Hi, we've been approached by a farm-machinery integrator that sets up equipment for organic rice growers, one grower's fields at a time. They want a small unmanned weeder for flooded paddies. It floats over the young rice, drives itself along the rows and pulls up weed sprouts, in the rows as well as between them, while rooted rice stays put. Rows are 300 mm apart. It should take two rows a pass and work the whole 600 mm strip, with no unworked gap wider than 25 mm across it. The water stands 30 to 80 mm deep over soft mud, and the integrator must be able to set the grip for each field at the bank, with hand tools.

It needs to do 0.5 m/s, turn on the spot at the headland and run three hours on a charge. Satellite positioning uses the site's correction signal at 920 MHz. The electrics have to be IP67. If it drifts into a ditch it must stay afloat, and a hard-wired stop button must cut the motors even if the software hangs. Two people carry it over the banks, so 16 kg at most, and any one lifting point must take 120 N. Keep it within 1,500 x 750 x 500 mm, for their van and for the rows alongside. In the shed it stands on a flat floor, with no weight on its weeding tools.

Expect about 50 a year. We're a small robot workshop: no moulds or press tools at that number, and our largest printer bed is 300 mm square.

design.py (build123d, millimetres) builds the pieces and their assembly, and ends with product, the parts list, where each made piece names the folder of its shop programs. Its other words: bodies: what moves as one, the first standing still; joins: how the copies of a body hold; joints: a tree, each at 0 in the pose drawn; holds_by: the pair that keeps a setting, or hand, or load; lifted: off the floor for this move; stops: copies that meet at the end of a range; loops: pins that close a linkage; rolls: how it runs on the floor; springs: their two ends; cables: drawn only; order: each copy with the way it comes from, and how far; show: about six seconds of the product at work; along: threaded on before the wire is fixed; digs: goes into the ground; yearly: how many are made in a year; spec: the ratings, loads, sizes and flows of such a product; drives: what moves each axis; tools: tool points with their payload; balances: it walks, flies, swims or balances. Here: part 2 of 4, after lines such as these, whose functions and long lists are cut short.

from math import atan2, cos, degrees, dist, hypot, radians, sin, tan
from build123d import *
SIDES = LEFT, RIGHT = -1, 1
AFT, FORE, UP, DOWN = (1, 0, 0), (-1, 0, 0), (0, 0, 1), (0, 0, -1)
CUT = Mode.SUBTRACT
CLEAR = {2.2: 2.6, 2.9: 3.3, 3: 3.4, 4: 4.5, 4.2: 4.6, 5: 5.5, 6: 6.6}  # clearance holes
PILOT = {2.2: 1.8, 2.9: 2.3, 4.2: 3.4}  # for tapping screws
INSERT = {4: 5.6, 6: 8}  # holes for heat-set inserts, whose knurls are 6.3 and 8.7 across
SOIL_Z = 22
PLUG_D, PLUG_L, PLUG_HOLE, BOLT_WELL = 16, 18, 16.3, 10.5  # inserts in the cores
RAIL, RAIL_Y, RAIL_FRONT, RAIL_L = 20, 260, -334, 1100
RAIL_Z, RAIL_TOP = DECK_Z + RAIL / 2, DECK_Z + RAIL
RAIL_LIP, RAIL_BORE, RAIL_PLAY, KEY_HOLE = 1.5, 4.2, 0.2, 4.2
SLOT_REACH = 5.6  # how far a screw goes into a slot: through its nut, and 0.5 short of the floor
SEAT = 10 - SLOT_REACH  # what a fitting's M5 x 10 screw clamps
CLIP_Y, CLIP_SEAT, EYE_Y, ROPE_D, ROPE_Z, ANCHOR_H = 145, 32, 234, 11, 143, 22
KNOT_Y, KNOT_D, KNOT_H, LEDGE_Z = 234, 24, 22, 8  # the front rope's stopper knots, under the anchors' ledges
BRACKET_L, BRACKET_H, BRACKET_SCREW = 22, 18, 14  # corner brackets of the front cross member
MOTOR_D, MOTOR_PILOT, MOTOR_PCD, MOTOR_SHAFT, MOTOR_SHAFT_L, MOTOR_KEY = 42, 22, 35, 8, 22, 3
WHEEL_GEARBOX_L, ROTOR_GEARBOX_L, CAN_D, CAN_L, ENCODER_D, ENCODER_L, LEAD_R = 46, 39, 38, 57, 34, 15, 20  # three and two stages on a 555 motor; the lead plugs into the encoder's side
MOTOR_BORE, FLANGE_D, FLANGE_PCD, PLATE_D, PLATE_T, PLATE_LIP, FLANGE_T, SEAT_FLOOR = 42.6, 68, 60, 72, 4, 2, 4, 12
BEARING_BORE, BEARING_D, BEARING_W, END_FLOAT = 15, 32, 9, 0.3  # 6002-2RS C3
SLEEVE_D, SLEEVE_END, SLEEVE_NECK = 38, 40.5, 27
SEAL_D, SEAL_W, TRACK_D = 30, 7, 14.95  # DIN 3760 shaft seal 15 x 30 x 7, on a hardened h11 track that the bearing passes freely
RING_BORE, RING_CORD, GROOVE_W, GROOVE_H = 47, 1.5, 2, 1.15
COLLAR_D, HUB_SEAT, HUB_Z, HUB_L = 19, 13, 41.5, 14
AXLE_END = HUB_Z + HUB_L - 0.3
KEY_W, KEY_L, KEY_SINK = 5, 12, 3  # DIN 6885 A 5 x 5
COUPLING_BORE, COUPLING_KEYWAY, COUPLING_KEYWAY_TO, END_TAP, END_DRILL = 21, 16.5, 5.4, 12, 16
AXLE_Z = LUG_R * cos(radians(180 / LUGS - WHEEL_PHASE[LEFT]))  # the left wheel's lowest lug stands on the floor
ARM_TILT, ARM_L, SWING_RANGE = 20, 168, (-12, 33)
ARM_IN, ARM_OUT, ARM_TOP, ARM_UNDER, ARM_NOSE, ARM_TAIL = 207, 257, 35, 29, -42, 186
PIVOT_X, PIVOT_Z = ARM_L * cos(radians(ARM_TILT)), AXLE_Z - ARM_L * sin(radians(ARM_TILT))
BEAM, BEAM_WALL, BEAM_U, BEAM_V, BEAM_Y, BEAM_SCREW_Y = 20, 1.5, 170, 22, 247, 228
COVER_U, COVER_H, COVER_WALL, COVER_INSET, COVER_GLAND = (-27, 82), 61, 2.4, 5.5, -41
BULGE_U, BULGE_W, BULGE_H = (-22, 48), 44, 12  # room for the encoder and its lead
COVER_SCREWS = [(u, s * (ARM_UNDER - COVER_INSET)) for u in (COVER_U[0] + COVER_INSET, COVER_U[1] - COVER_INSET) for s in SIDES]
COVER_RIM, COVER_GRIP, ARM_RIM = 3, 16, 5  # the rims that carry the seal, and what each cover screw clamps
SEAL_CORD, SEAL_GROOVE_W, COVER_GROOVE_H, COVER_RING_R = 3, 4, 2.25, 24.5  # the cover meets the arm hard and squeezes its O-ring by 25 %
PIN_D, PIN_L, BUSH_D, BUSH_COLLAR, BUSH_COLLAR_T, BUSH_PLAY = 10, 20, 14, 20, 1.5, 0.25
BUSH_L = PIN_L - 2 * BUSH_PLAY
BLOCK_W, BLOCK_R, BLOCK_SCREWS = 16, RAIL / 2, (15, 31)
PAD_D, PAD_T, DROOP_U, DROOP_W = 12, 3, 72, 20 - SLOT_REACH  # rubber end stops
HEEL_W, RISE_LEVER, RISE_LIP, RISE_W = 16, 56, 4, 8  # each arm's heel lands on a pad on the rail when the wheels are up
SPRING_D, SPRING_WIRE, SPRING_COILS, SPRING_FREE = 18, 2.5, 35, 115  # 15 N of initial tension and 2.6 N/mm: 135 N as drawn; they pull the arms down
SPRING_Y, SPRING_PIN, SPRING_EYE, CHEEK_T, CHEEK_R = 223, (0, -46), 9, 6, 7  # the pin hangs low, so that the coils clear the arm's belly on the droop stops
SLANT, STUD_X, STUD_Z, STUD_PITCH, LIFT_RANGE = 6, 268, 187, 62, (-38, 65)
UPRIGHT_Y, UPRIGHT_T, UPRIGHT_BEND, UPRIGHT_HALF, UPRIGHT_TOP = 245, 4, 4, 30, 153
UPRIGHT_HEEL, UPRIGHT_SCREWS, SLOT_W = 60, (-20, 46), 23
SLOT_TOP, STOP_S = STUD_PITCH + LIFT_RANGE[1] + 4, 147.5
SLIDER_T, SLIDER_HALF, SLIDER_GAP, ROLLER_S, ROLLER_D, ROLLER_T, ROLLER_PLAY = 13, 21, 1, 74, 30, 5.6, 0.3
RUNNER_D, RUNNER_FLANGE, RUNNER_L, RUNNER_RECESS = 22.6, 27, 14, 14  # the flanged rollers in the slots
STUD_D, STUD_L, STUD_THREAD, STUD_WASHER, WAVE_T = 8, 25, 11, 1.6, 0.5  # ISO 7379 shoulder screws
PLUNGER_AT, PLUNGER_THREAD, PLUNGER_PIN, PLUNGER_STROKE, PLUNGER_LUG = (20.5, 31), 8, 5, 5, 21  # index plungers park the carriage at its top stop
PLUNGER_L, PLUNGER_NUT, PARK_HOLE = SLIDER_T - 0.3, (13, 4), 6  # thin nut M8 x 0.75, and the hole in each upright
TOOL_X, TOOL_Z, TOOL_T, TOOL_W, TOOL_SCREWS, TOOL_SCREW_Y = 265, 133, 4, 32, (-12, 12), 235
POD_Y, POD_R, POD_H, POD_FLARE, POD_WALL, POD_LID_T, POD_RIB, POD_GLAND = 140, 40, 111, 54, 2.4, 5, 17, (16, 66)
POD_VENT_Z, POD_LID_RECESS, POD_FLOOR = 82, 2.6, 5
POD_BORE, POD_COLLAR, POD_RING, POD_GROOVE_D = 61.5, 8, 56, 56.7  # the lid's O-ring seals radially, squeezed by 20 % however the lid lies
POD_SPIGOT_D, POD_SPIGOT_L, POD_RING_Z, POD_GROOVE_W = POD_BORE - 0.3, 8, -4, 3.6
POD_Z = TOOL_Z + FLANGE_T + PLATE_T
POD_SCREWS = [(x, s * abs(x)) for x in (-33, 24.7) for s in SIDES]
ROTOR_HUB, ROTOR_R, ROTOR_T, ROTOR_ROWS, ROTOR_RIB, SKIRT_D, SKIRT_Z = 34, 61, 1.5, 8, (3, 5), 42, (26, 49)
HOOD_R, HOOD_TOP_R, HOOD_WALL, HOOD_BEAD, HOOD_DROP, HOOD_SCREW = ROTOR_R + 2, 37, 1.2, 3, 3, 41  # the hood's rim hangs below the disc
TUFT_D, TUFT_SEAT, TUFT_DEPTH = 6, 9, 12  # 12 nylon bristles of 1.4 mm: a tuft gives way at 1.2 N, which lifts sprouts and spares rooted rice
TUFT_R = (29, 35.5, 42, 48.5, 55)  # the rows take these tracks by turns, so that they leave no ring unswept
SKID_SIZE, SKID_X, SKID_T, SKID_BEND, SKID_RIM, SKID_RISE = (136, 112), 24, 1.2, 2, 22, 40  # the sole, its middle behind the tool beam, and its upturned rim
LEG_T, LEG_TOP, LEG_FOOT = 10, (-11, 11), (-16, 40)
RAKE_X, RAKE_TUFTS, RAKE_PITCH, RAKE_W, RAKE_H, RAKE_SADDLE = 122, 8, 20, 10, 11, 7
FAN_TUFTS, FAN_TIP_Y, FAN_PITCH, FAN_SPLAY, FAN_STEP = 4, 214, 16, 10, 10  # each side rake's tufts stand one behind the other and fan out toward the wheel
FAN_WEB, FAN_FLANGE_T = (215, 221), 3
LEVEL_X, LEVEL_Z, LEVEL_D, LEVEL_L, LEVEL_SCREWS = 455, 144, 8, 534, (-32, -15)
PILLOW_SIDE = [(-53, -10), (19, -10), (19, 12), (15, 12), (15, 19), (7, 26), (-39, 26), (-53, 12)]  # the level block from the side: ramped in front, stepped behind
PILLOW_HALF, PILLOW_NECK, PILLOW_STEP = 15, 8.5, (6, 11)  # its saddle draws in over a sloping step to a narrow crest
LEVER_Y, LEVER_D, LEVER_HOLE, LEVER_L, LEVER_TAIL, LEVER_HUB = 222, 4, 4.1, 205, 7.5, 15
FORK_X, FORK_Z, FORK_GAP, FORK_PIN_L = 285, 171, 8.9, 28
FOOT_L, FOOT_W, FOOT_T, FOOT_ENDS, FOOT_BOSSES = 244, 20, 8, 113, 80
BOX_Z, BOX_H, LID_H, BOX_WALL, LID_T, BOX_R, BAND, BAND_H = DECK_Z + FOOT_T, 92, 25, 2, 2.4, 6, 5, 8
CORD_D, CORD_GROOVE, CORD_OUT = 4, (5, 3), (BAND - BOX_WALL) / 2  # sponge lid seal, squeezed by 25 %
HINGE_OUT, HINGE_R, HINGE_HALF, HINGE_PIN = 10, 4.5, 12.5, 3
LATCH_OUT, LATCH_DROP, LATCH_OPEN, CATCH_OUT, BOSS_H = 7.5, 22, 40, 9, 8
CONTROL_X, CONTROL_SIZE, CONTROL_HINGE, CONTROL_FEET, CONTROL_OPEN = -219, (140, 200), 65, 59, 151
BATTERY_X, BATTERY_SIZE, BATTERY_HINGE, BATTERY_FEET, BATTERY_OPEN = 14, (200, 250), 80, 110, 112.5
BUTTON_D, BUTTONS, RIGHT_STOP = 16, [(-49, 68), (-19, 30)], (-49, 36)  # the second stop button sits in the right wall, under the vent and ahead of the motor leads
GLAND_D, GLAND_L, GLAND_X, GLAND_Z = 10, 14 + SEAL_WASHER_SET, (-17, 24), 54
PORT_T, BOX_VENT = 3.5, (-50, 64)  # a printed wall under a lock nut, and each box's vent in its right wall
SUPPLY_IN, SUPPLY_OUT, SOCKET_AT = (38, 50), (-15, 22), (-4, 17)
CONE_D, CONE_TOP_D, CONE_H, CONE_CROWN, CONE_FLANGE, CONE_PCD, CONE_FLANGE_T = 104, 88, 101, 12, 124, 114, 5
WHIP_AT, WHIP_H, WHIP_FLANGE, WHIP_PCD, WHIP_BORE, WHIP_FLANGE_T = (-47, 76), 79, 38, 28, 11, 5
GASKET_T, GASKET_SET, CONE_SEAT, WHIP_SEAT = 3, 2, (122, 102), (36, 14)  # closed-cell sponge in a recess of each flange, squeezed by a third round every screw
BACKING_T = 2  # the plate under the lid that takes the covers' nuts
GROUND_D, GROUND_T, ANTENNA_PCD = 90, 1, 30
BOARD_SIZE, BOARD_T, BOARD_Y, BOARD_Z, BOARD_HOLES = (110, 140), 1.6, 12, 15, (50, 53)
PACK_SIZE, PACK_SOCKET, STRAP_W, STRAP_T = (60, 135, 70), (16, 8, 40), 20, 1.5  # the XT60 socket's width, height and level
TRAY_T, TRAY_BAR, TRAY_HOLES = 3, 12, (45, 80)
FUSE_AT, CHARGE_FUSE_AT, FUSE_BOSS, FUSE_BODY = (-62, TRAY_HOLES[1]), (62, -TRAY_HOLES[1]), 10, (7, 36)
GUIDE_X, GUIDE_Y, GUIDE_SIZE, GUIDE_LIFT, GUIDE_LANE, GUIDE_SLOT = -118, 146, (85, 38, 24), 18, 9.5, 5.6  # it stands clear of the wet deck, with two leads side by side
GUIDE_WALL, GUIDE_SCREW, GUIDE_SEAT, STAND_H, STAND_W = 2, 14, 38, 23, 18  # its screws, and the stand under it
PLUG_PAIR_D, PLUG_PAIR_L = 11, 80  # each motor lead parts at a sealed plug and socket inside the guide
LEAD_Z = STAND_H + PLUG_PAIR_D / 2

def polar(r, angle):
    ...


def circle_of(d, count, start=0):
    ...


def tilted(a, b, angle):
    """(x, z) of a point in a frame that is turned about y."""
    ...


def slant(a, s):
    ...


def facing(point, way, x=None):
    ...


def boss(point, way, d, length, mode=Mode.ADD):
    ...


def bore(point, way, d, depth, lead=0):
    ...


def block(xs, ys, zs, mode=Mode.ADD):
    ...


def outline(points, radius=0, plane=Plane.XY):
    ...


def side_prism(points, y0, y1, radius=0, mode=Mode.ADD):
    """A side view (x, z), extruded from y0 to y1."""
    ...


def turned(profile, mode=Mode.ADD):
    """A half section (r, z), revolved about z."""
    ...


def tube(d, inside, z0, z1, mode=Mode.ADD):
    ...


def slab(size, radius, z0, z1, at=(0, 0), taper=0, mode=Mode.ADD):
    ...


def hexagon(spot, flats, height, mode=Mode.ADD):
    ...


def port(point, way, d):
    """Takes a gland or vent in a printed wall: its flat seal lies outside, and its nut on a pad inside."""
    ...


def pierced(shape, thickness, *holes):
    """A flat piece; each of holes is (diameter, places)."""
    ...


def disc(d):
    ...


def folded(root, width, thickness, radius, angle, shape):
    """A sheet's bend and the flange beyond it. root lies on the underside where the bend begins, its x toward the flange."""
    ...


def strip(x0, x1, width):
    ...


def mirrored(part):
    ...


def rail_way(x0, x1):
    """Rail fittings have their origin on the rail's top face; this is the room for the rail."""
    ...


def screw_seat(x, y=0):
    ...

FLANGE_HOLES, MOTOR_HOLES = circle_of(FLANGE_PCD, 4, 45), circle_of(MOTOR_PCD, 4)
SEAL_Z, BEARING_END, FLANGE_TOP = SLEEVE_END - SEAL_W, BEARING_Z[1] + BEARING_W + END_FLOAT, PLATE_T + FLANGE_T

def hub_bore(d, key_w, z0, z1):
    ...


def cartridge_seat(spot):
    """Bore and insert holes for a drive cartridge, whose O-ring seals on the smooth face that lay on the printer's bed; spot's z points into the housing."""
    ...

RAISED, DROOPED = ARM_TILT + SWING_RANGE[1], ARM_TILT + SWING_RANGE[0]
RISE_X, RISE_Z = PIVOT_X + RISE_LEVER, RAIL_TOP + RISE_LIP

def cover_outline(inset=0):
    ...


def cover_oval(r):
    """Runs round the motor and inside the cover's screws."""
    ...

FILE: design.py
def make_motor_cover():
    with BuildPart() as cover:
        extrude(cover_outline(), COVER_H, dir=DOWN)
        chamfer(cover.faces().sort_by(Axis.Z)[0].edges(), 1)
        bulge, middle = (BULGE_U[1] - BULGE_U[0], BULGE_W), (sum(BULGE_U) / 2, 0)
        slab(bulge, BULGE_W / 2 - 1, -COVER_H - BULGE_H, -COVER_H, middle)
        extrude(cover_oval(MOTOR_BORE / 2), COVER_RIM, dir=DOWN, mode=CUT)
        extrude(Pos(0, 0, -COVER_RIM) * cover_outline(COVER_WALL), COVER_H - COVER_WALL - COVER_RIM, dir=DOWN, mode=CUT)
        slab(grown(bulge, -COVER_WALL), BULGE_W / 2 - 1 - COVER_WALL, COVER_WALL - COVER_H - BULGE_H, COVER_WALL - COVER_H, middle, mode=CUT)
        for u, v in COVER_SCREWS:
            bore((u, v, 0), DOWN, CLEAR[4], COVER_GRIP)
            bore((u, v, -COVER_GRIP), DOWN, 7.5, COVER_H)
        port((COVER_U[1], 0, COVER_GLAND), FORE, GLAND_D)
    return cover.part


def make_swing_beam():
    with BuildPart() as beam:
        Box(BEAM, 2 * BEAM_Y, BEAM)
        Box(BEAM - 2 * BEAM_WALL, 2 * BEAM_Y, BEAM - 2 * BEAM_WALL, mode=CUT)
        for s in SIDES:
            bore((BEAM / 2, s * BEAM_SCREW_Y, 0), FORE, CLEAR[4], BEAM)
    return beam.part


BLOCK_BASE, BLOCK_END = RAIL_TOP - PIVOT_Z, -BLOCK_SCREWS[1] - 7


def make_pivot_block():
    """Origin on the swing axis. It slides along the cross member until the pivot screw has drawn it to the bush, and is tightened then."""
    with BuildPart() as pivot:
        block((-BLOCK_R, BLOCK_R), (-BLOCK_W / 2, BLOCK_W / 2), (BLOCK_BASE, 0))
        boss((0, -BLOCK_W / 2, 0), (0, 1, 0), 2 * BLOCK_R, BLOCK_W)
        block((-BLOCK_R, BLOCK_R), (BLOCK_END, 0), (BLOCK_BASE, BLOCK_BASE + SEAT))
        bore((0, BLOCK_W / 2, 0), (0, -1, 0), 8, BLOCK_W)
        for y in BLOCK_SCREWS:
            bore((0, -y, BLOCK_BASE), UP, CLEAR[5], SEAT)
    return pivot.part


BUSH_OUTSIDE = [(BUSH_D / 2 - 0.4, BUSH_L), (BUSH_D / 2 + 0.04, BUSH_L - 0.8), (BUSH_D / 2 + 0.04, BUSH_COLLAR_T), (BUSH_COLLAR / 2, BUSH_COLLAR_T), (BUSH_COLLAR / 2, 0)]
BUSH_BORE = PIN_D + 0.2


def make_pivot_bush():
    """Its collar is trapped between arm and block, so it stays even if its seat relaxes."""
    with BuildPart() as bush:
        turned(BUSH_OUTSIDE + [(BUSH_BORE / 2, 0), (BUSH_BORE / 2, BUSH_L)])
    return bush.part


DROOP_X, DROOP_Z = (p + d for p, d in zip((PIVOT_X, PIVOT_Z), tilted(DROOP_U - ARM_L, -ARM_UNDER - PAD_T, DROOPED)))


def make_droop_stop():
    """Stands on the deck against the rail's inner face; origin at its screw."""
    top, fall = DROOP_Z - RAIL_Z, 12 * tan(radians(DROOPED))
    with BuildPart() as stop:
        side_prism([(-12, -RAIL / 2), (12, -RAIL / 2), (12, top - fall), (-12, top + fall)], -DROOP_W / 2, DROOP_W / 2, 1)
        bore((0, DROOP_W / 2, 0), (0, -1, 0), CLEAR[5], DROOP_W)
    return stop.part


def make_rise_stop():
    """Origin at its screw on the rail's inner face; the lip passes the heel's load straight to the rail's top."""
    top = RISE_Z - RAIL_Z
    with BuildPart() as stop:
        extrude(outline([(-RISE_W, -8), (0, -8), (0, RAIL / 2), (7, RAIL / 2), (7, top), (-RISE_W, top)], 0, Plane.YZ), 9, both=True)
        bore((0, 0, 0), (0, -1, 0), CLEAR[5], SEAT)
        bore((0, -SEAT, 0), (0, -1, 0), BOLT_WELL, RISE_W)
    return stop.part


SPRING_FOOT = (PIVOT_X - RAIL / 2 - SPRING_EYE, RAIL_Z)
SPRING_HEAD = tuple(p + d for p, d in zip((0, AXLE_Z), tilted(*SPRING_PIN, ARM_TILT)))
SPRING_L = round(dist(SPRING_FOOT, SPRING_HEAD) - 2, 1)


def make_swing_spring():
    return make_round(SPRING_D, SPRING_D - 2 * SPRING_WIRE, 0, SPRING_L)


# Uprights and carriage
UPRIGHT_KNEE = RAIL_TOP + UPRIGHT_T + UPRIGHT_BEND - STUD_Z
UPRIGHT_TOE = (UPRIGHT_KNEE - slant(-UPRIGHT_HALF, 0)[1]) * tan(radians(SLANT)) + slant(-UPRIGHT_HALF, 0)[0]
UPRIGHT_FOOT = RAIL_Y + RAIL / 2


def upright_web():
    with BuildSketch() as web:
        add(outline([(UPRIGHT_TOE, UPRIGHT_KNEE), (UPRIGHT_HEEL, UPRIGHT_KNEE), slant(UPRIGHT_HALF, UPRIGHT_TOP), slant(-UPRIGHT_HALF, UPRIGHT_TOP)]))
        fillet(web.vertices().sort_by(Axis.Y)[-2:], 7)
        with Locations(slant(0, (LIFT_RANGE[0] - (RUNNER_D - SLOT_W) / 2 + SLOT_TOP) / 2)):
            SlotCenterToCenter(SLOT_TOP - LIFT_RANGE[0] + (RUNNER_D - SLOT_W) / 2, SLOT_W, rotation=90 - SLANT, mode=CUT)
        add(outline([(24, -42), (44, -42), (36, 62)], 2), mode=CUT)
        with Locations(slant(0, STOP_S)):
            Circle(CLEAR[3] / 2, mode=CUT)
        with Locations(slant(PLUNGER_AT[0], PLUNGER_AT[1] + LIFT_RANGE[1])):
            Circle(PARK_HOLE / 2, mode=CUT)
    return web.sketch


def make_right_upright():
    """x and z from the lower stud."""
    base, inner = RAIL_TOP - STUD_Z, UPRIGHT_Y + UPRIGHT_T
    with BuildPart() as upright:
        extrude(Plane.XZ.offset(-UPRIGHT_Y) * upright_web(), UPRIGHT_T, dir=(0, 1, 0))
        with BuildSketch(Plane.YZ.offset(UPRIGHT_TOE)):
            with Locations((inner + UPRIGHT_BEND, UPRIGHT_KNEE)):
                Circle(UPRIGHT_BEND + UPRIGHT_T)
                Circle(UPRIGHT_BEND, mode=CUT)
                Rectangle(20, 20, align=Align.MAX, mode=Mode.INTERSECT)
            with Locations((inner + UPRIGHT_BEND, base)):
                Rectangle(UPRIGHT_FOOT - inner - UPRIGHT_BEND, UPRIGHT_T, align=Align.MIN)
        extrude(amount=UPRIGHT_HEEL - UPRIGHT_TOE)
        for x in UPRIGHT_SCREWS:
            bore((x, RAIL_Y, base), UP, CLEAR[5], UPRIGHT_T)
    return upright.part


def make_left_upright():
    return mirrored(make_right_upright())


def make_slot_stop():
    """Origin at the centre of the slot's upper end, y along the slot. The upper roller's flange meets the arc; the crescent keys the stop in the slot."""
    drop = SLOT_TOP - STUD_PITCH - LIFT_RANGE[1]
    with BuildPart() as stop:
        slab((24, 18), 2, 0, 3, (0, 12))
        bore((0, -drop, 0), UP, RUNNER_FLANGE, UPRIGHT_T)
        with BuildSketch():
            Circle(SLOT_W / 2 - 0.2)
            with Locations((0, -drop)):
                Circle(RUNNER_D / 2 + 0.3, mode=CUT)
            with Locations((0, 5)):
                Rectangle(SLOT_W, SLOT_W, align=(Align.CENTER, Align.MAX), mode=CUT)
        extrude(amount=-UPRIGHT_T)
        bore((0, STOP_S - SLOT_TOP, 0), UP, CLEAR[3], 3)
    return stop.part


SLIDER_OUT = UPRIGHT_Y - SLIDER_GAP
SLIDER_IN = SLIDER_OUT - SLIDER_T
ROLLER_Y = UPRIGHT_Y - ROLLER_PLAY - ROLLER_D / 2
FORK_PINS = [(FORK_X - STUD_X + x, FORK_Z - STUD_Z + z) for x, z in (slant(0, s * FORK_GAP / 2) for s in SIDES)]


def make_right_slider():
    foot, top = TOOL_Z - STUD_Z, ROLLER_S + 7
    with BuildPart() as slider:
        side_prism([(slant(-SLIDER_HALF, foot)[0], foot), (25, foot), (25, 0), slant(14, top - 8), slant(-8, top - 8), slant(-8, top), slant(-SLIDER_HALF, top)], SLIDER_IN, SLIDER_OUT, 2)
        chamfer(slider.edges().group_by(Axis.Y)[-1], 1)
        block((-22, 18), (TOOL_SCREW_Y - 8, SLIDER_IN), (foot, foot + 15))
        side_prism([slant(a, s) for a, s in ((-SLIDER_HALF, top - 14), (-8, top - 14), (-8, top), (-SLIDER_HALF, top))], ROLLER_Y - 7, SLIDER_IN, 2)
        side_prism([slant(a, s) for a, s in ((-7, 12), (7, 12), (7, 32), (-7, 32))], SLIDER_IN, SLIDER_OUT, 1.5, CUT)
        side_prism([(-22, foot + 18), (10, foot + 18), (10, -11), (-19, -11)], SLIDER_IN, SLIDER_OUT - 3, 3, CUT)
        for s in (0, STUD_PITCH):
            x, z = slant(0, s)
            bore((x, SLIDER_IN, z), (0, 1, 0), STUD_D + 0.2, SLIDER_T, 0.3)
        (x, z), (i, k) = slant(-SLIDER_HALF, ROLLER_S), slant(1, 0)
        bore((x, ROLLER_Y, z), (i, 0, k), INSERT[4], 10)
        for x, z in FORK_PINS:
            bore((x, SLIDER_IN, z), (0, 1, 0), 4.3, SLIDER_T - 2, 0.3)
        x, z = slant(*PLUNGER_AT)
        boss((x, SLIDER_IN, z), (0, 1, 0), PLUNGER_LUG, SLIDER_T)
        bore((x, SLIDER_IN, z), (0, 1, 0), PLUNGER_THREAD + 0.3, SLIDER_T, 0.3)
        hexagon(facing((x, SLIDER_IN + PLUNGER_L - PLUNGER_NUT[1], z), (0, 1, 0), AFT), PLUNGER_NUT[0] + 0.3, SLIDER_T, CUT)
        for x in TOOL_SCREWS:
            bore((TOOL_X - STUD_X + x, TOOL_SCREW_Y, foot), UP, PILOT[4.2], 13)
    return slider.part


def make_left_slider():
    return mirrored(make_right_slider())


RUNNER_NECK, RUNNER_HUB, RUNNER_BORE = SLIDER_GAP + UPRIGHT_T + 0.5, STUD_L - SLIDER_T - 2 * ROLLER_PLAY, STUD_D + 0.1
RUNNER_OUTSIDE = [(RUNNER_D / 2 - 0.4, 0), (RUNNER_D / 2, 0.4), (RUNNER_D / 2, RUNNER_NECK), (RUNNER_FLANGE / 2, RUNNER_NECK), (RUNNER_FLANGE / 2, RUNNER_L - 1.5), (RUNNER_FLANGE / 2 - 1.5, RUNNER_L)]


def make_slot_roller():
    """Turns on its stud's shoulder and runs in the upright's slot."""
    with BuildPart() as roller:
        turned([(0, 0)] + RUNNER_OUTSIDE + [(0, RUNNER_L)])
        bore((0, 0, 0), UP, RUNNER_BORE, RUNNER_L)
        bore((0, 0, RUNNER_HUB), UP, RUNNER_RECESS, RUNNER_L)
    return roller.part


def make_side_roller():
    with BuildPart() as roller:
        tube(ROLLER_D, 5.3, 0, ROLLER_T)
        chamfer(roller.edges().filter_by(GeomType.CIRCLE).sort_by(SortBy.RADIUS)[-2:], 0.8)
    return roller.part


def make_tool_beam():
    end = SLIDER_OUT - 0.5
    with BuildSketch() as plan:
        Rectangle(TOOL_W, 2 * end)
        with Locations((0, -POD_Y), (0, POD_Y)):
            Circle(PLATE_D / 2)
        with Locations((0, 11 - end), (0, end - 11)):
            RectangleRounded(TOOL_W + 10, 22, 3)
        RectangleRounded(TOOL_W + 10, 22, 3)
        fillet(plan.vertices().filter_by(lambda v: abs(hypot(v.X, abs(v.Y) - POD_Y) - PLATE_D / 2) < 0.01 and abs(v.X) < TOOL_W), 15)
        with Locations(*[(0, s * y) for s in SIDES for y in (36, 76, 204)]):
            SlotOverall(32, 14, rotation=90, mode=CUT)
    return pierced(plan.sketch, TOOL_T, (SLEEVE_D + 0.4, [(0, s * POD_Y) for s in SIDES]),
                   (CLEAR[4], [(x, s * POD_Y + y) for s in SIDES for x, y in FLANGE_HOLES]), (CLEAR[2.9], [(0, s * POD_Y + a * HOOD_SCREW) for s in SIDES for a in SIDES]),
                   (CLEAR[4.2], [(x, s * TOOL_SCREW_Y) for s in SIDES for x in TOOL_SCREWS] + [(x, 0) for x in LEG_TOP]))


def pod_outline(r, z=0):
    """Flat in front, round behind."""
    with BuildSketch(Plane.XY.offset(z)) as sketch:
        with BuildLine():
            FilletPolyline((0, r), (-r, r), (-r, -r), (0, -r), radius=r - POD_R + 10)
            ThreePointArc((0, -r), (r, 0), (0, r))
        make_face()
    return sketch.sketch


def pod_room():
    """The upper room, which closes in at 45 degrees to the round bore that the lid seals in."""
    r, neck = POD_BORE / 2, POD_H - POD_COLLAR
    with BuildPart() as room:
        extrude(pod_outline(POD_R - POD_WALL, POD_FLARE), POD_H - POD_FLARE, dir=UP)
        turned([(0, POD_FLARE), (2 * r, POD_FLARE), (2 * r, neck - r), (r, neck), (r, POD_H - 1.8), (r + 0.7, POD_H), (0, POD_H)], Mode.INTERSECT)
    return room.part


def make_pod():
    inner = POD_R - POD_WALL
    with BuildPart() as pod:
        loft([pod_outline(PLATE_D / 2), pod_outline(POD_R, POD_FLARE)], ruled=True)
        extrude(pod_outline(POD_R, POD_FLARE), POD_H - POD_FLARE, dir=UP)
        for x, y in POD_SCREWS[:2]:
            boss((x, y, POD_H), DOWN, POD_RIB, POD_H - POD_FLARE - 10)
            with Locations((x, y, POD_FLARE)):
                Cone(POD_RIB / 4, POD_RIB / 2, 10, align=(Align.CENTER, Align.CENTER, Align.MIN))
        boss((POD_R, 0, POD_VENT_Z), FORE, GLAND_D + 8, POD_WALL)
        loft([pod_outline(PLATE_D / 2 - 1.5, SEAT_FLOOR), pod_outline(inner, POD_FLARE)], ruled=True, mode=CUT)
        add(pod_room(), mode=CUT)
        with BuildSketch(Plane.XY.offset(POD_FLOOR)):
            add(pod_outline(PLATE_D / 2 - POD_WALL))
            with PolarLocations(FLANGE_PCD / 2 - 6, 4, 45):
                Rectangle(POD_R, 12, align=(Align.MIN, Align.CENTER), mode=CUT)
        extrude(amount=SEAT_FLOOR - POD_FLOOR, mode=CUT)
        cartridge_seat(Pos(0, 0, 0))
        port((-POD_R, *POD_GLAND), AFT, GLAND_D)
        port((POD_R, 0, POD_VENT_Z), FORE, GLAND_D)
        for x, y in POD_SCREWS:
            bore((x, y, POD_H), DOWN, PILOT[2.9], POD_COLLAR)
    return pod.part


def make_pod_lid():
    with BuildPart() as lid:
        extrude(pod_outline(POD_R), POD_LID_T, dir=UP)
        chamfer(lid.faces().sort_by(Axis.Z)[-1].edges(), 1)
        boss((0, 0, 0), DOWN, POD_SPIGOT_D, POD_SPIGOT_L)
        chamfer(lid.faces().sort_by(Axis.Z)[0].edges(), 0.6)
        tube(POD_BORE, POD_GROOVE_D, POD_RING_Z - POD_GROOVE_W / 2, POD_RING_Z + POD_GROOVE_W / 2, CUT)
        bore((0, 0, POD_LID_RECESS), DOWN, 2 * LEAD_R + 12, POD_LID_RECESS + POD_SPIGOT_L)
        slab((20, 14), 2, POD_LID_T, POD_LID_T + 9, (-24, 0))  # finger tab
        for x, y in POD_SCREWS:
            bore((x, y, 0), UP, CLEAR[2.9], POD_LID_T)
            bore((x, y, POD_LID_T), DOWN, 6, 2)
    return lid.part


ROTOR_END = AXLE_END - 0.2  # the end washer seats on the axle, so the plastic isn't squeezed
TUFTS = [polar(r, 360 * k / ROTOR_ROWS + 45) for k in range(ROTOR_ROWS) for r in TUFT_R[k % 2::2]]
TUFT_Z = POD_Z - ROTOR_END  # where the bristles leave rotors and rake
TUFT_L = round(TUFT_Z + TUFT_SEAT - SOIL_Z + TUFT_DEPTH)
RAKE_SPOTS = [(0, (k - (RAKE_TUFTS - 1) / 2) * RAKE_PITCH) for k in range(RAKE_TUFTS)]


def tuft_seat(spot):
    with Locations(spot):
        bore((0, 0, 0), UP, TUFT_D + 0.3, TUFT_SEAT, 0.4)
        bore((0, 0, TUFT_SEAT), UP, TUFT_D - 2.7, 2, 1.5)  # lets the air out from under the glue

def make_rotor():
    """The brush's back, in the cartridge's frame: the rice meets only its smooth underside. Its hub turns inside the skirt, its ribs inside the hood."""
    with BuildPart() as rotor:
        boss((0, 0, ROTOR_END), DOWN, 2 * ROTOR_R, ROTOR_T)
        chamfer(rotor.faces().sort_by(Axis.Z)[-1].edges(), 0.5)
        boss((0, 0, HUB_Z), UP, ROTOR_HUB, ROTOR_END - HUB_Z)
        with BuildSketch(Plane.XY.offset(ROTOR_END)):
            for k in range(ROTOR_ROWS // 2):
                Rectangle(2 * TUFT_R[-1 - k % 2], ROTOR_RIB[0], 360 * k / ROTOR_ROWS + 45)
        extrude(amount=-ROTOR_RIB[1])
        for x, y in TUFTS:
            boss((x, y, ROTOR_END), DOWN, TUFT_D + 4, TUFT_SEAT + 2)
            tuft_seat(facing((x, y, ROTOR_END), DOWN))
        hub_bore(HUB_SEAT + 0.2, KEY_W + 0.15, HUB_Z, ROTOR_END)
    return rotor.part


def make_brush_hood():
    """Stands still under the tool beam, in the cartridge's frame. Its round rim takes the rice over from the hull and holds it under the disc; the air leaves at its neck."""
    top, rim, shoulder = FLANGE_TOP + TOOL_T, ROTOR_END + HOOD_DROP, ROTOR_END - TUFT_SEAT - 4
    outer, bead = HOOD_R + HOOD_WALL, HOOD_R + HOOD_BEAD
    with BuildPart() as hood:
        turned([(HOOD_TOP_R, top), (HOOD_TOP_R + 2 * HOOD_WALL, top), (HOOD_TOP_R + 2 * HOOD_WALL, top + 1), (outer, shoulder - 0.5), (outer, rim - 2 * HOOD_BEAD), (bead, rim - HOOD_BEAD), (bead, rim),
                (HOOD_R, rim), (HOOD_R, shoulder), (HOOD_TOP_R + 0.8, top + 1), (HOOD_TOP_R, top + 1)])
        fillet(hood.faces().sort_by(Axis.Z)[-1].edges(), 1.4)
        for s in SIDES:
            boss((0, s * HOOD_SCREW, top), UP, 7, 13)
            bore((0, s * HOOD_SCREW, top), UP, PILOT[2.9], 11)
    return hood.part


def skid_flanges():
    """The four sides of the rim as (root, width, outline from the root); their ends flare, so that the corners close."""
    flare, (length, width) = cos(radians(SKID_RISE)), SKID_SIZE
    for k, (reach, side) in enumerate(2 * [(length / 2, width), (width / 2, length)]):
        half = [(0, side / 2), (SKID_RIM - 3, side / 2 + (SKID_RIM - 3) * flare), (SKID_RIM, side / 2 + (SKID_RIM - 6) * flare)]
        yield Pos(SKID_X, 0, 0) * Rot(0, 0, 90 * k) * Pos(reach, 0, 0), side, outline([(x, -y) for x, y in half] + half[::-1])


def make_skid():
    """Origin on its sole. It carries the carriage on the mud at about 1.6 kPa, and is turned up all round, so that it rides up ahead, astern and in a turn."""
    with BuildPart() as skid:
        extrude(strip(SKID_X - SKID_SIZE[0] / 2, SKID_X + SKID_SIZE[0] / 2, SKID_SIZE[1]), SKID_T, dir=UP)
        for root, width, shape in skid_flanges():
            folded(root, width, SKID_T, SKID_BEND, SKID_RISE, shape)
        for x in LEG_FOOT:
            bore((x, 0, 0), UP, CLEAR[4.2], SKID_T)
    return skid.part


def make_skid_leg():
    """Its boom carries the rake behind the skid."""
    height, (a, b), (c, d) = TOOL_Z - TOOL_T - SOIL_Z - SKID_T, LEG_FOOT, LEG_TOP
    boom, end = TUFT_Z + RAKE_SADDLE - SOIL_Z - SKID_T, RAKE_X + RAKE_W / 2 + 2
    with BuildPart() as leg:
        side_prism([(a - 7, 0), (b + 8, 0), (b + 8, 8), (d + 6, height), (c - 6, height), (a - 7, 8)], -LEG_T / 2, LEG_T / 2, 1.5)
        side_prism([(d, boom), (end, boom), (end, boom + 12), (end - 14, boom + 12), (end - 20, boom + 6), (d, boom + 13)], -LEG_T / 2, LEG_T / 2, 1.5)
        side_prism([(a + 4, 12), (b - 5, 12), (d - 1, height - 18), (c + 2, height - 18)], -LEG_T / 2, LEG_T / 2, 3, CUT)
        for x in LEG_FOOT:
            bore((x, 0, 0), UP, PILOT[4.2], 13)
        for x in LEG_TOP:
            bore((x, 0, height), DOWN, PILOT[4.2], 13)
        bore((RAKE_X, 0, boom), UP, PILOT[4.2], 10.5)
    return leg.part


def make_rake():
    """Its tufts scratch the middle lane and give way in any direction. The leg's boom lies in the saddle."""
    with BuildPart() as rake:
        with BuildSketch():
            SlotCenterToCenter((RAKE_TUFTS - 1) * RAKE_PITCH, RAKE_W, rotation=90)
        extrude(amount=RAKE_H)
        block((-RAKE_W, RAKE_W), (-LEG_T / 2 - 0.15, LEG_T / 2 + 0.15), (RAKE_SADDLE, RAKE_H), CUT)
        bore((0, 0, 0), UP, CLEAR[4.2], RAKE_SADDLE)
        for x, y in RAKE_SPOTS:
            tuft_seat(Pos(x, y, 0))
    return rake.part


def fan_spot(k):
    """Where a side rake's tuft leaves its seat, with z into the seat; all tips reach the same depth."""
    (y, z), splay = polar(TUFT_L - TUFT_SEAT, 90 + k * FAN_SPLAY), k * FAN_SPLAY
    return Pos((k - (FAN_TUFTS - 1) / 2) * FAN_STEP, FAN_TIP_Y + k * FAN_PITCH + y, SOIL_Z - TUFT_DEPTH + z) * Rot(splay, 0, 0)


FAN_SPOTS = [fan_spot(k) for k in range(FAN_TUFTS)]


def make_side_rake():
    """Hangs under the tool beam's end, on the slider's screws, and works the strip between brush and wheel. Its tufts pass inside the rail when the carriage is up."""
    top, half = TOOL_Z - TOOL_T, FAN_TUFTS * FAN_STEP / 2
    front, rear = (spot.position.Z + TUFT_SEAT for spot in (FAN_SPOTS[0], FAN_SPOTS[-1]))
    with BuildPart() as rake:
        block((-half, half), (FAN_WEB[0], TOOL_SCREW_Y + 7), (top - FAN_FLANGE_T, top))
        side_prism([(-half, top), (-half, front - 2), (half - 1, rear - 2), (half, top)], *FAN_WEB)
        side_prism([(7 - half, top - 7), (0, front + 7), (half - 7, top - 7)], *FAN_WEB, 2, CUT)
        for spot in FAN_SPOTS:
            with Locations(spot):
                boss((0, 0, 0), UP, TUFT_D + 4.5, TUFT_SEAT + 4)
        for spot in FAN_SPOTS:
            tuft_seat(spot)
        for x in TOOL_SCREWS:
            bore((x, TOOL_SCREW_Y, top), DOWN, CLEAR[4.2], FAN_FLANGE_T)
    return rake.part


def make_level_block():
    """Sits astride the rail and carries the level shaft in its crest."""
    (low, high), top, reach = PILLOW_STEP, max(z for _, z in PILLOW_SIDE), 60
    shoulder = [(PILLOW_HALF, low), (PILLOW_NECK, high), (PILLOW_NECK, top - 1), (PILLOW_NECK - 1, top), (PILLOW_HALF, top)]
    with BuildPart() as pillow:
        side_prism(PILLOW_SIDE, -PILLOW_HALF, PILLOW_HALF, 1.2)
        for s in SIDES:
            extrude(outline([(s * y, z) for y, z in shoulder], 0, Plane.YZ), reach, both=True, mode=CUT)
        for x in LEVEL_SCREWS:
            screw_seat(x)
        rail_way(-reach, reach)
        bore((0, -PILLOW_NECK, LEVEL_Z - RAIL_TOP), (0, 1, 0), LEVEL_D + 0.4, 2 * PILLOW_NECK, 0.4)
    return pillow.part


def make_level_shaft():
    with BuildPart() as shaft:
        boss((0, -LEVEL_L / 2, 0), (0, 1, 0), LEVEL_D, LEVEL_L)
        for s in SIDES:
            bore((-LEVEL_D, s * LEVER_Y, 0), AFT, LEVER_HOLE, 2 * LEVEL_D)
    return shaft.part


def make_lever_hub():
    """Pinned by the lever, it keeps the shaft endwise against its block."""
    with BuildPart() as hub:
        tube(LEVER_HUB, LEVEL_D + 0.2, -8, RAIL_Y - PILLOW_NECK - 0.4 - LEVER_Y)
        bore((LEVER_HUB, 0, 0), FORE, LEVER_D + 0.3, 2 * LEVER_HUB)
    return hub.part


def make_lever():
    with BuildPart() as lever:
        boss((0, 0, 0), UP, LEVER_D, LEVER_L)
    return lever.part


# Boxes
def grown(size, by):
    return size[0] + 2 * by, size[1] + 2 * by


def enclosure(size, hinge_y):
    """A base with its sealing rim, hinge knuckles in front and the latches' knuckles behind."""
    front, rear, rim = -size[0] / 2, size[0] / 2, BOX_H - BAND_H
    with BuildPart() as base:
        slab(size, BOX_R, 0, BOX_H)
        slab(grown(size, BAND), BOX_R + BAND, rim, BOX_H)
        for y in (-hinge_y, hinge_y):
            for y0 in (y - HINGE_HALF, y + HINGE_HALF / 2):
                side_prism([(front, BOX_H), (front - HINGE_OUT, BOX_H), (front - HINGE_OUT - 3, BOX_H - 3.3), (front, BOX_H - 18)], y0, y0 + HINGE_HALF / 2)
                boss((front - HINGE_OUT, y0, BOX_H), (0, 1, 0), 2 * HINGE_R, HINGE_HALF / 2)
                block((rear, rear + LATCH_OUT + 3.5), (y0, y0 + HINGE_HALF / 2), (BOX_H - LATCH_DROP - 4, BOX_H - LATCH_DROP + 4))
            for x, z in box_pins(size):
                bore((x, y - HINGE_HALF, z), (0, 1, 0), HINGE_PIN, 2 * HINGE_HALF)
        slab(grown(size, -BOX_WALL), BOX_R - BOX_WALL, BOX_WALL, BOX_H, mode=CUT)
        extrude(cord_track(size, CORD_GROOVE[0], BOX_H), CORD_GROOVE[1], dir=DOWN, mode=CUT)
        wall_hole((BOX_VENT[0], size[1] / 2, BOX_VENT[1]), (0, -1, 0), GLAND_D)
    return base.part


def box_pins(size):
    """(x, z) of the hinges and of the latches."""
    return (-size[0] / 2 - HINGE_OUT, BOX_H), (size[0] / 2 + LATCH_OUT, BOX_H - LATCH_DROP)


def wall_hole(point, way, d):
    bore(point, way, d + 0.3, BOX_WALL)


def cord_track(size, width, z):
    with BuildSketch(Plane.XY.offset(z)) as track:
        for by, mode in ((CORD_OUT + width / 2, Mode.ADD), (CORD_OUT - width / 2, CUT)):
            RectangleRounded(*grown(size, by), BOX_R + by, mode=mode)
    return track.sketch


def enclosure_lid(size, hinge_y):
    front, rear = -size[0] / 2, size[0] / 2
    with BuildPart() as lid:
        slab(size, BOX_R, 0, LID_H)
        chamfer(lid.faces().sort_by(Axis.Z)[-1].edges(), 1.5)
        slab(grown(size, BAND), BOX_R + BAND, 0, BAND_H - 2)
        for y in (-hinge_y, hinge_y):
            half = HINGE_HALF / 2 - 0.3
            side_prism([(front, 0), (front - HINGE_OUT, 0), (front - HINGE_OUT - 3, 3.3), (front, 17)], y - half, y + half)
            boss((front - HINGE_OUT, y - half, 0), (0, 1, 0), 2 * HINGE_R, 2 * half)
            bore((front - HINGE_OUT, y - half, 0), (0, 1, 0), HINGE_PIN + 0.2, 2 * half)
            block((rear, rear + CATCH_OUT), (y - HINGE_HALF, y + HINGE_HALF), (0, BAND_H))
        slab(grown(size, -BOX_WALL), BOX_R - BOX_WALL, 0, LID_H - LID_T, mode=CUT)
    return lid.part


def make_latch():
    """Origin on its pin. The hook's ramp draws the lid down and passes centre on its catch, so the seal's push keeps it shut; its tail stops it on the wall."""
    top, back, half = LATCH_DROP + BAND_H, CATCH_OUT - LATCH_OUT + 0.5, HINGE_HALF / 2 - 0.3
    with BuildPart() as latch:
        side_prism([(back, 6), (back + 3, 6), (back + 3, top + 1), (back + 7, top + 6), (back + 5, top + 7), (back, top + 3.5), (-7, top + 3.5), (-7, top + 1.2), (-2, top), (back, top)], -HINGE_HALF, HINGE_HALF)
        side_prism([(back + 3, 9), (back, 9), (-3, 2), tilted(-LATCH_OUT, -4, -LATCH_OPEN), (back + 3, -3)], -half, half)
        bore((0, -half, 0), (0, 1, 0), HINGE_PIN + 0.05, 2 * half)
    return latch.part


def floor_boss(x, y, height, pilot, depth, d=10):
    boss((x, y, 0), UP, d, height)
    bore((x, y, height), DOWN, pilot, depth)


def foot_boss(x, y):
    boss((x, y, 0), UP, 11, 13)
    bore((x, y, 0), UP, PILOT[4.2], 10.5)


CONTROL_BOSSES = [(a * CONTROL_FEET, b * FOOT_BOSSES) for a in SIDES for b in SIDES]
BATTERY_BOSSES = [(a * FOOT_BOSSES, b * BATTERY_FEET) for a in SIDES for b in SIDES]
BOARD_BOSSES, TRAY_SCREWS = ([(a * x, b * y) for a in SIDES for b in SIDES] for x, y in (BOARD_HOLES, TRAY_HOLES))
BOARD_SCREWS = [(x, y - BOARD_Y) for x, y in BOARD_BOSSES]
CONE_HOLES, WHIP_HOLES, ANTENNA_HOLES = circle_of(CONE_PCD, 8, 22.5), circle_of(WHIP_PCD, 3, 0), circle_of(ANTENNA_PCD, 3)
COVER_BOLTS = CONE_HOLES + [(WHIP_AT[0] + x, WHIP_AT[1] + y) for x, y in WHIP_HOLES]


def make_control_box():
    length, width = CONTROL_SIZE
    with BuildPart() as box:
        add(enclosure(CONTROL_SIZE, CONTROL_HINGE))
        for x, y in BOARD_BOSSES:
            floor_boss(x, y, BOARD_Z, PILOT[2.9], 10, 8)
        for x, y in CONTROL_BOSSES:
            foot_boss(x, y)
        for x, z in BUTTONS:
            wall_hole((x, -width / 2, z), (0, 1, 0), BUTTON_D)
        wall_hole((RIGHT_STOP[0], width / 2, RIGHT_STOP[1]), (0, -1, 0), BUTTON_D)
        for x in GLAND_X:
            for s in SIDES:
                wall_hole((x, s * width / 2, GLAND_Z), (0, -s, 0), GLAND_D)
        wall_hole((length / 2, *SUPPLY_IN), FORE, GLAND_D)
    return box.part


def make_control_lid():
    with BuildPart() as lid:
        add(enclosure_lid(CONTROL_SIZE, CONTROL_HINGE))
        for (x, y), d in [((0, 0), 10), (WHIP_AT, 6.6)] + [(at, CLEAR[3]) for at in COVER_BOLTS + ANTENNA_HOLES]:
            bore((x, y, LID_H), DOWN, d, LID_T)
    return lid.part


def make_battery_box():
    length, width = BATTERY_SIZE
    with BuildPart() as box:
        add(enclosure(BATTERY_SIZE, BATTERY_HINGE))
        for x, y in TRAY_SCREWS:
            floor_boss(x, y, BOSS_H, PILOT[2.9], BOSS_H - 1, 8)
        for x, y in BATTERY_BOSSES:
            foot_boss(x, y)
        wall_hole((-length / 2, *SUPPLY_OUT), AFT, BUTTON_D)
        wall_hole((SOCKET_AT[0], -width / 2, SOCKET_AT[1]), (0, 1, 0), BUTTON_D)
    return box.part


def make_battery_lid():
    return enclosure_lid(BATTERY_SIZE, BATTERY_HINGE)


def make_battery_tray():
    """Screwed to the enclosure's bosses; the pack lies between its stops, under a strap."""
    x, y = (side / 2 for side in PACK_SIZE[:2])
    with BuildPart() as tray:
        for s in SIDES:
            block((s * (x - TRAY_BAR), s * x), (-TRAY_HOLES[1], TRAY_HOLES[1]), (0, TRAY_T))
            slab((2 * CHARGE_FUSE_AT[0] + TRAY_BAR, TRAY_BAR), 4, 0, TRAY_T, (0, s * TRAY_HOLES[1]))
            for b in SIDES:
                block((s * (x - 1), s * (x + 3.5)), (b * (y - 25), b * (y - 10)), (0, TRAY_T))
                block((s * (x + 0.5), s * (x + 3.5)), (b * (y - 25), b * (y - 10)), (0, 15))
                block((s * (x - TRAY_BAR), s * x), (b * (y + 0.5), b * (y + 3.5)), (0, 15))
        for x, y in (FUSE_AT, CHARGE_FUSE_AT):
            floor_boss(x, y, FUSE_BOSS, PILOT[2.9], 9)
        for x, y in TRAY_SCREWS:
            bore((x, y, 0), UP, CLEAR[2.9], TRAY_T)
    return tray.part


def make_box_foot():
    with BuildPart() as foot:
        slab((FOOT_L, FOOT_W), 4, 0, FOOT_T)
        chamfer(foot.faces().sort_by(Axis.Z)[-1].edges(), 1)
        for a in SIDES:
            block((a * 3, a * (FOOT_BOSSES - 9)), (3 - FOOT_W / 2, FOOT_W / 2 - 3), (0, FOOT_T - 2), CUT)
            for x in (FOOT_ENDS, FOOT_BOSSES):
                bore((a * x, 0, 0), UP, CLEAR[4.2], FOOT_T)
            bore((a * FOOT_BOSSES, 0, 0), UP, 8.8, FOOT_T / 2)
    return foot.part


def make_guide_stand():
    """Origin on the deck. The plugs lie on its table, which locates the guide."""
    table = STAND_H - GUIDE_WALL
    with BuildPart() as stand:
        slab(grown(GUIDE_SIZE, -GUIDE_WALL - 0.25), 1.5, table, STAND_H)
        chamfer(stand.faces().sort_by(Axis.Z)[-1].edges(), 0.5)
        with BuildSketch():
            SlotCenterToCenter(2 * GUIDE_SCREW, STAND_W)
            RectangleRounded(2 * GUIDE_SCREW - 10, STAND_W - 2 * GUIDE_WALL, 2, mode=CUT)
        extrude(amount=table)
        for a in SIDES:
            bore((a * GUIDE_SCREW, 0, STAND_H), DOWN, CLEAR[4.2], STAND_H, 0.4)
    return stand.part


def make_cable_guide():
    """Origin on the deck. It goes over the two plugged leads: its ribs hold them down, and its end walls keep the plugs from pulling apart."""
    (length, width, height), room = GUIDE_SIZE, PLUG_PAIR_D / 2 + 0.2
    top = GUIDE_LIFT + height
    with BuildPart() as guide:
        slab((length, width), 3, GUIDE_LIFT, top)
        chamfer(guide.faces().sort_by(Axis.Z)[-1].edges(), 1)
        slab(grown(GUIDE_SIZE, -GUIDE_WALL), 1, GUIDE_LIFT, top - GUIDE_WALL, mode=CUT)
        for x in (-GUIDE_SCREW, GUIDE_SCREW):
            block((x - GUIDE_WALL / 2, x + GUIDE_WALL / 2), (1 - width / 2, width / 2 - 1), (LEAD_Z, top - 1))
            boss((x, 0, STAND_H), UP, 12, top - 1 - STAND_H)
            bore((x, 0, STAND_H), UP, CLEAR[4.2], height)
            bore((x, 0, GUIDE_SEAT), UP, 8.6, height)
        for y in (-GUIDE_LANE, GUIDE_LANE):
            for half, r in ((length, GUIDE_SLOT / 2), (PLUG_PAIR_L / 2, room)):
                bore((-half, y, LEAD_Z), AFT, 2 * r, 2 * half)
                block((-half, half), (y - r, y + r), (0, LEAD_Z), CUT)
    return guide.part


def make_cone():
    """Radome of the satellite antenna."""
    foot, top, mouth = CONE_D / 2, CONE_TOP_D / 2, GROUND_D / 2 + 0.5
    with BuildPart() as cone:
        with BuildSketch(Plane.XZ) as section:
            with BuildLine():
                Polyline((0, CONE_H + CONE_CROWN), (top, CONE_H), (foot, CONE_FLANGE_T), (CONE_FLANGE / 2, CONE_FLANGE_T), (CONE_FLANGE / 2, 0), (mouth, 0), (mouth, CONE_FLANGE_T),
                         (foot - 2.1, CONE_FLANGE_T + 5), (top - 1.6, CONE_H - 1.4), (0, CONE_H + CONE_CROWN - 1.8), close=True)
            make_face()
            fillet(section.vertices().filter_by(lambda v: abs(v.X - top) < 0.01 or abs(v.X - foot) < 0.01), 2)
        revolve(axis=Axis.Z)
        tube(*CONE_SEAT, 0, GASKET_SET, CUT)
        for x, y in CONE_HOLES:
            bore((x, y, 0), UP, CLEAR[3], CONE_FLANGE_T)
    return cone.part


def sponge_gasket(seat, holes):
    """Squeezed, its holes close on the screws."""
    return pierced(disc(seat[0] - 0.4), GASKET_T, (seat[1] + 0.4, [(0, 0)]), (3.2, holes))


def make_cone_gasket():
    return sponge_gasket(CONE_SEAT, CONE_HOLES)


def make_whip_gasket():
    return sponge_gasket(WHIP_SEAT, WHIP_HOLES)


def make_backing_plate():
    """Keeps the lid flat under both gaskets, and the nuts off the plastic."""
    with BuildSketch() as plan:
        Circle(CONE_FLANGE / 2)
        with Locations(WHIP_AT):
            Circle(WHIP_FLANGE / 2)
            Rectangle(WHIP_FLANGE, 12, degrees(atan2(WHIP_AT[1], WHIP_AT[0])), align=(Align.MAX, Align.CENTER))
    return pierced(plan.sketch, BACKING_T, (CONE_SEAT[1] - 2, [(0, 0)]), (WHIP_SEAT[1], [WHIP_AT]), (CLEAR[3], COVER_BOLTS))


def make_whip_cover():
    with BuildPart() as cover:
        turned([(WHIP_BORE / 2, 0), (WHIP_FLANGE / 2, 0), (WHIP_FLANGE / 2, WHIP_FLANGE_T), (11, WHIP_FLANGE_T), (7.5, WHIP_H - 1), (6.5, WHIP_H), (0, WHIP_H), (0, WHIP_H - 2), (WHIP_BORE / 2, WHIP_H - 8)])
        tube(*WHIP_SEAT, 0, GASKET_SET, CUT)
        for x, y in WHIP_HOLES:
            bore((x, y, 0), UP, CLEAR[3], WHIP_FLANGE_T)
    return cover.part


def make_ground_plate():
    return pierced(disc(GROUND_D), GROUND_T, (10, [(0, 0)]), (CLEAR[3], ANTENNA_HOLES))


def make_main_board():
    with BuildSketch() as card:
        Rectangle(*BOARD_SIZE)
    return pierced(card.sketch, BOARD_T, (3.2, BOARD_SCREWS))


# Bought parts
HEADS = {"ISO4762": {3: (5.5, 3, 2.5), 4: (7, 4, 3), 5: (8.5, 5, 4)}, "ISO7380": {3: (5.7, 1.65, 2), 4: (7.6, 2.2, 2.5), 5: (9.5, 2.75, 3)},
         "ISO10642": {4: (8.96, 2.48, 2.5), 6: (13.44, 3.72, 4)}, "TAPPING": {2.2: (4.2, 1.83, 1.5), 2.9: (5.5, 2.41, 2), 4.2: (8, 3.49, 3)}}
LOCK_NUTS = {3: (5.5, 2.4, 4), 4: (7, 3.2, 5), 5: (8, 4.7, 6.2), 6: (10, 5.2, 7)}


def make_screw(standard, d, length):
    across, high, key = HEADS[standard][d]
    r, head = d / 2, across / 2
    tip = [(0, -length), (0.1 * d, -length), (r, 0.8 * d - length)] if standard == "TAPPING" else [(0, -length), (0.4 * d, -length), (r, 0.1 * d - length)]
    top = {"ISO4762": [(r, 0), (head, 0), (head, 0.9 * high), (0.9 * head, high), (0, high)],
           "ISO7380": [(r, 0), (head, 0), (head, 0.15 * high), (0.8 * head, 0.6 * high), (0.4 * head, high), (0, high)],
           "TAPPING": [(r, 0), (head, 0), (head, 0.58 * high), (0.65 * head, high), (0, high)],
           "ISO10642": [(r, -high), (head, 0), (0, 0)]}[standard]
    with BuildPart() as screw:
        turned(tip + top)
        hexagon(Pos(0, 0, top[-1][1] - 0.55 * high), key, high, CUT)
    return screw.part


def make_nut(d, flats, height):
    with BuildPart() as nut:
        hexagon(Pos(0, 0, 0), flats, height)
        bore((0, 0, 0), UP, d, height)
    return nut.part


def make_lock_nut(d):
    flats, body, height = LOCK_NUTS[d]
    with BuildPart() as nut:
        add(make_nut(d, flats, body))
        turned([(d / 2, body), (0.47 * flats, body), (0.4 * flats, height), (d / 2, height)])
    return nut.part


def make_round(d, inside, z0, z1):
    with BuildPart() as part:
        tube(d, inside, z0, z1)
    return part.part


def make_o_ring(inside, cord=RING_CORD):
    with BuildPart() as ring:
        Torus((inside + cord) / 2, cord / 2)
    return ring.part


def laid_cord(path, d):
    with BuildPart() as cord:
        with BuildSketch(Plane(path @ 0, z_dir=path % 0)):
            Circle(d / 2)
        sweep(path=path)
    return cord.part


def make_lid_cord(size):
    with BuildSketch() as track:
        RectangleRounded(*grown(size, CORD_OUT), BOX_R + CORD_OUT)
    return laid_cord(track.wire(), CORD_D)


def make_cover_ring():
    return laid_cord(cover_oval(COVER_RING_R).wire(), SEAL_CORD)


def make_plunger():
    """Origin on the slider's inner face."""
    with BuildPart() as body:
        boss((0, 0, 0), DOWN, PLUNGER_THREAD, PLUNGER_L)
        hexagon(Pos(0, 0, 0), 10, 4)
        boss((0, 0, 4), UP, 9, 6)
        bore((0, 0, 10), DOWN, PLUNGER_PIN + 0.1, PLUNGER_L + 10)
        bore((0, 0, 1), UP, PLUNGER_PIN + 2.1, PLUNGER_STROKE + 2)
    return body.part


def make_plunger_pin():
    r, collar, knob = PLUNGER_PIN / 2, 1 + PLUNGER_STROKE, 10 + PLUNGER_STROKE
    with BuildPart() as pin:
        turned([(0, -PLUNGER_L), (r - 0.5, -PLUNGER_L), (r, 0.5 - PLUNGER_L), (r, collar), (r + 1, collar), (r + 1, collar + 2), (r, collar + 2),
                (r, knob), (5, knob), (5, knob + 4), (9, knob + 6), (9, knob + 9), (7, knob + 10), (0, knob + 10)])
    return pin.part


def make_shoulder_screw(d, length, thread, thread_length, head, high):
    """Origin at the shoulder's seat."""
    with BuildPart() as screw:
        r = d / 2 - 0.01
        turned([(0, -thread_length), (thread / 2, -thread_length), (thread / 2, 0), (r, 0), (r, length), (head / 2, length), (head / 2, length + high), (0, length + high)])
        hexagon(Pos(0, 0, length + high / 2), d / 2, high, CUT)
    return screw.part


def make_slot_nut():
    """Origin on the profile's face, x along the slot."""
    half = [(2.9, -0.5), (2.9, -RAIL_LIP), (5, -RAIL_LIP), (5, -3.4), (2.9, -SLOT_REACH)]
    with BuildPart() as nut:
        extrude(outline(half + [(-y, z) for y, z in half[::-1]], 0, Plane.YZ), 5, both=True)
        bore((0, 0, 0), DOWN, 5, 6)
    return nut.part


def make_end_cap():
    with BuildPart() as cap:
        slab((RAIL, RAIL), 1.5, 0, 4)
        boss((0, 0, 0), DOWN, RAIL_BORE + 0.08, 8)
    return cap.part


def make_eye_bolt():
    with BuildPart() as eye:
        boss((0, 0, 0), UP, 14, 4)
        boss((0, 0, 0), DOWN, 5, SLOT_REACH)
        with Locations((0, 0, ROPE_Z - RAIL_TOP - 4)):
            Torus(9.5, 2.5, rotation=(90, 0, 0))
    return eye.part


def make_corner_bracket():
    """Origin in the corner, its legs along x and y; the tabs lie in the profiles' slots."""
    with BuildPart() as bracket:
        extrude(outline([(0, 0), (BRACKET_L, 0), (BRACKET_L, SEAT), (SEAT, BRACKET_L), (0, BRACKET_L)]), BRACKET_H / 2, both=True)
        block((SEAT, BRACKET_L), (SEAT, BRACKET_L), (2 - BRACKET_H / 2, BRACKET_H / 2 - 2), CUT)
        for spot in (Pos(0, 0, 0), Rot(180, 0, 0) * Rot(0, 0, -90)):
            with Locations(spot):
                block((BRACKET_L - 2.5, BRACKET_L), (-1.5, 0), (-3, 3))
                bore((BRACKET_SCREW, 0, 0), (0, 1, 0), CLEAR[5], SEAT)
    return bracket.part


def make_spring_anchor():
    with BuildPart() as anchor:
        boss((0, 0, 0), DOWN, 5, SLOT_REACH)
        hexagon(Pos(0, 0, 0), 8, 2)
        block((-1.25, 1.25), (-3.5, 3.5), (2, SPRING_EYE + 4))
        bore((-2, 0, SPRING_EYE), AFT, 3.2, 4)
    return anchor.part


def make_tuft():
    return make_round(TUFT_D, 0, 0, TUFT_L)


def make_knot():
    with BuildPart() as knot:
        tube(KNOT_D, ROPE_D, -KNOT_H, 0)
        fillet(knot.edges().filter_by(GeomType.CIRCLE).sort_by(SortBy.RADIUS)[-2:], 5)
    return knot.part


def make_gearmotor(gearbox):
    r, can, end = MOTOR_D / 2, -gearbox - CAN_L, -gearbox - CAN_L - ENCODER_L
    with BuildPart() as motor:
        turned([(MOTOR_SHAFT / 2 + 0.05, 2), (MOTOR_PILOT / 2 - 0.01, 2), (MOTOR_PILOT / 2 - 0.01, 0), (r, 0), (r, -gearbox), (CAN_D / 2, -gearbox), (CAN_D / 2, can), (ENCODER_D / 2, can), (ENCODER_D / 2, end),
                (0, end), (0, -10), (MOTOR_SHAFT, -10), (MOTOR_SHAFT, -5), (MOTOR_SHAFT / 2 + 0.05, -5)])
        block((0, LEAD_R), (-5, 5), (can, can - ENCODER_L / 2))  # lead socket
        for x, y in MOTOR_HOLES:
            bore((x, y, 0), DOWN, 4, 8)
    return motor.part


def make_motor_output():
    with BuildPart() as shaft:
        turned([(0, -9.95), (MOTOR_SHAFT - 0.1, -9.95), (MOTOR_SHAFT - 0.1, -5.05), (MOTOR_SHAFT / 2 - 0.01, -5.05), (MOTOR_SHAFT / 2 - 0.01, MOTOR_SHAFT_L - 0.5), (MOTOR_SHAFT / 2 - 0.5, MOTOR_SHAFT_L), (0, MOTOR_SHAFT_L)])
        block((0, COUPLING_KEYWAY_TO - 0.2), (0.01 - MOTOR_KEY / 2, MOTOR_KEY / 2 - 0.01), (PLATE_T + 0.5, PLATE_T + COUPLING_KEYWAY))
    return shaft.part


def make_bearing_ring(inner):
    with BuildPart() as ring:
        tube(*((20.4, BEARING_BORE) if inner else (BEARING_D, 20.9)), 0, BEARING_W)
        with Locations((0, 0, BEARING_W / 2)):
            Torus((BEARING_D + BEARING_BORE) / 4, 2.04 if inner else 2, mode=CUT if inner else Mode.ADD)
    return ring.part


def make_shaft_seal():
    """Two sprung lips back to back, with grease between them: the outer one faces the water, whose pressure closes it."""
    lip, r = TRACK_D / 2, SEAL_D / 2
    half = [(r, 0), (r - 2, 0), (r - 2, 2.6), (lip + 2.5, 2.6), (lip + 2.5, 0.4), (lip + 0.7, 0.4), (lip, 1.2), (lip + 1.2, 3)]
    with BuildPart() as seal:
        turned(half + [(a, SEAL_W - z) for a, z in half[::-1]])
    return seal.part


def make_key():
    with BuildPart() as key:
        with BuildSketch():
            SlotOverall(KEY_L - 0.02, KEY_W - 0.02)
        extrude(amount=KEY_W)
    return key.part


def make_gland():
    with BuildPart() as gland:
        turned([(3.1, -10), (GLAND_D / 2, -10), (GLAND_D / 2, 0), (6.5, 0), (6.5, 11), (5, 14), (3.1, 14)])
        hexagon(Pos(0, 0, 0), 15, 3)
        bore((0, 0, 0), UP, 6.2, 3)
    return gland.part


def make_panel_part(head, high, depth):
    """A sealed M16 button or socket."""
    with BuildPart() as part:
        turned([(0, -depth), (6, -depth), (6, -14), (BUTTON_D / 2, -14), (BUTTON_D / 2, 0), (head / 2, 0), (head / 2, high - 1), (head / 2 - 1.5, high), (0, high)])
    return part.part


def make_supply_socket():
    with BuildPart() as socket:
        add(make_panel_part(22, 4, 22))
        boss((0, 0, 0), UP, 13, 12)
        tube(13.8, 12, 9, 10)
    return socket.part


def make_supply_plug():
    """Angled; its lead leaves along x."""
    with BuildPart() as plug:
        boss((0, 0, 5), UP, 19, 22)
        boss((0, 0, 20), AFT, 12, 24)
        bore((0, 0, 5), UP, 13, 7)
        tube(13.9, 12, 8.95, 10.1, CUT)
    return plug.part


def make_lead_end(male):
    """Half of a sealed in-line connector, with its origin on the mating face."""
    r, length = PLUG_PAIR_D / 2, PLUG_PAIR_L / 2
    with BuildPart() as end:
        turned([(0, 0), (r, 0), (r, length - 8), (4, length), (0, length)])
        if male:
            boss((0, 0, 0), DOWN, 7, 10)
        else:
            bore((0, 0, 0), UP, 7, 10)
    return end.part


def make_vent(d, flats, length):
    with BuildPart() as vent:
        boss((0, 0, 0), DOWN, d, length)
        hexagon(Pos(0, 0, 0), flats, 3)
        bore((0, 0, -length), UP, d - 3.5, length + 1)
    return vent.part
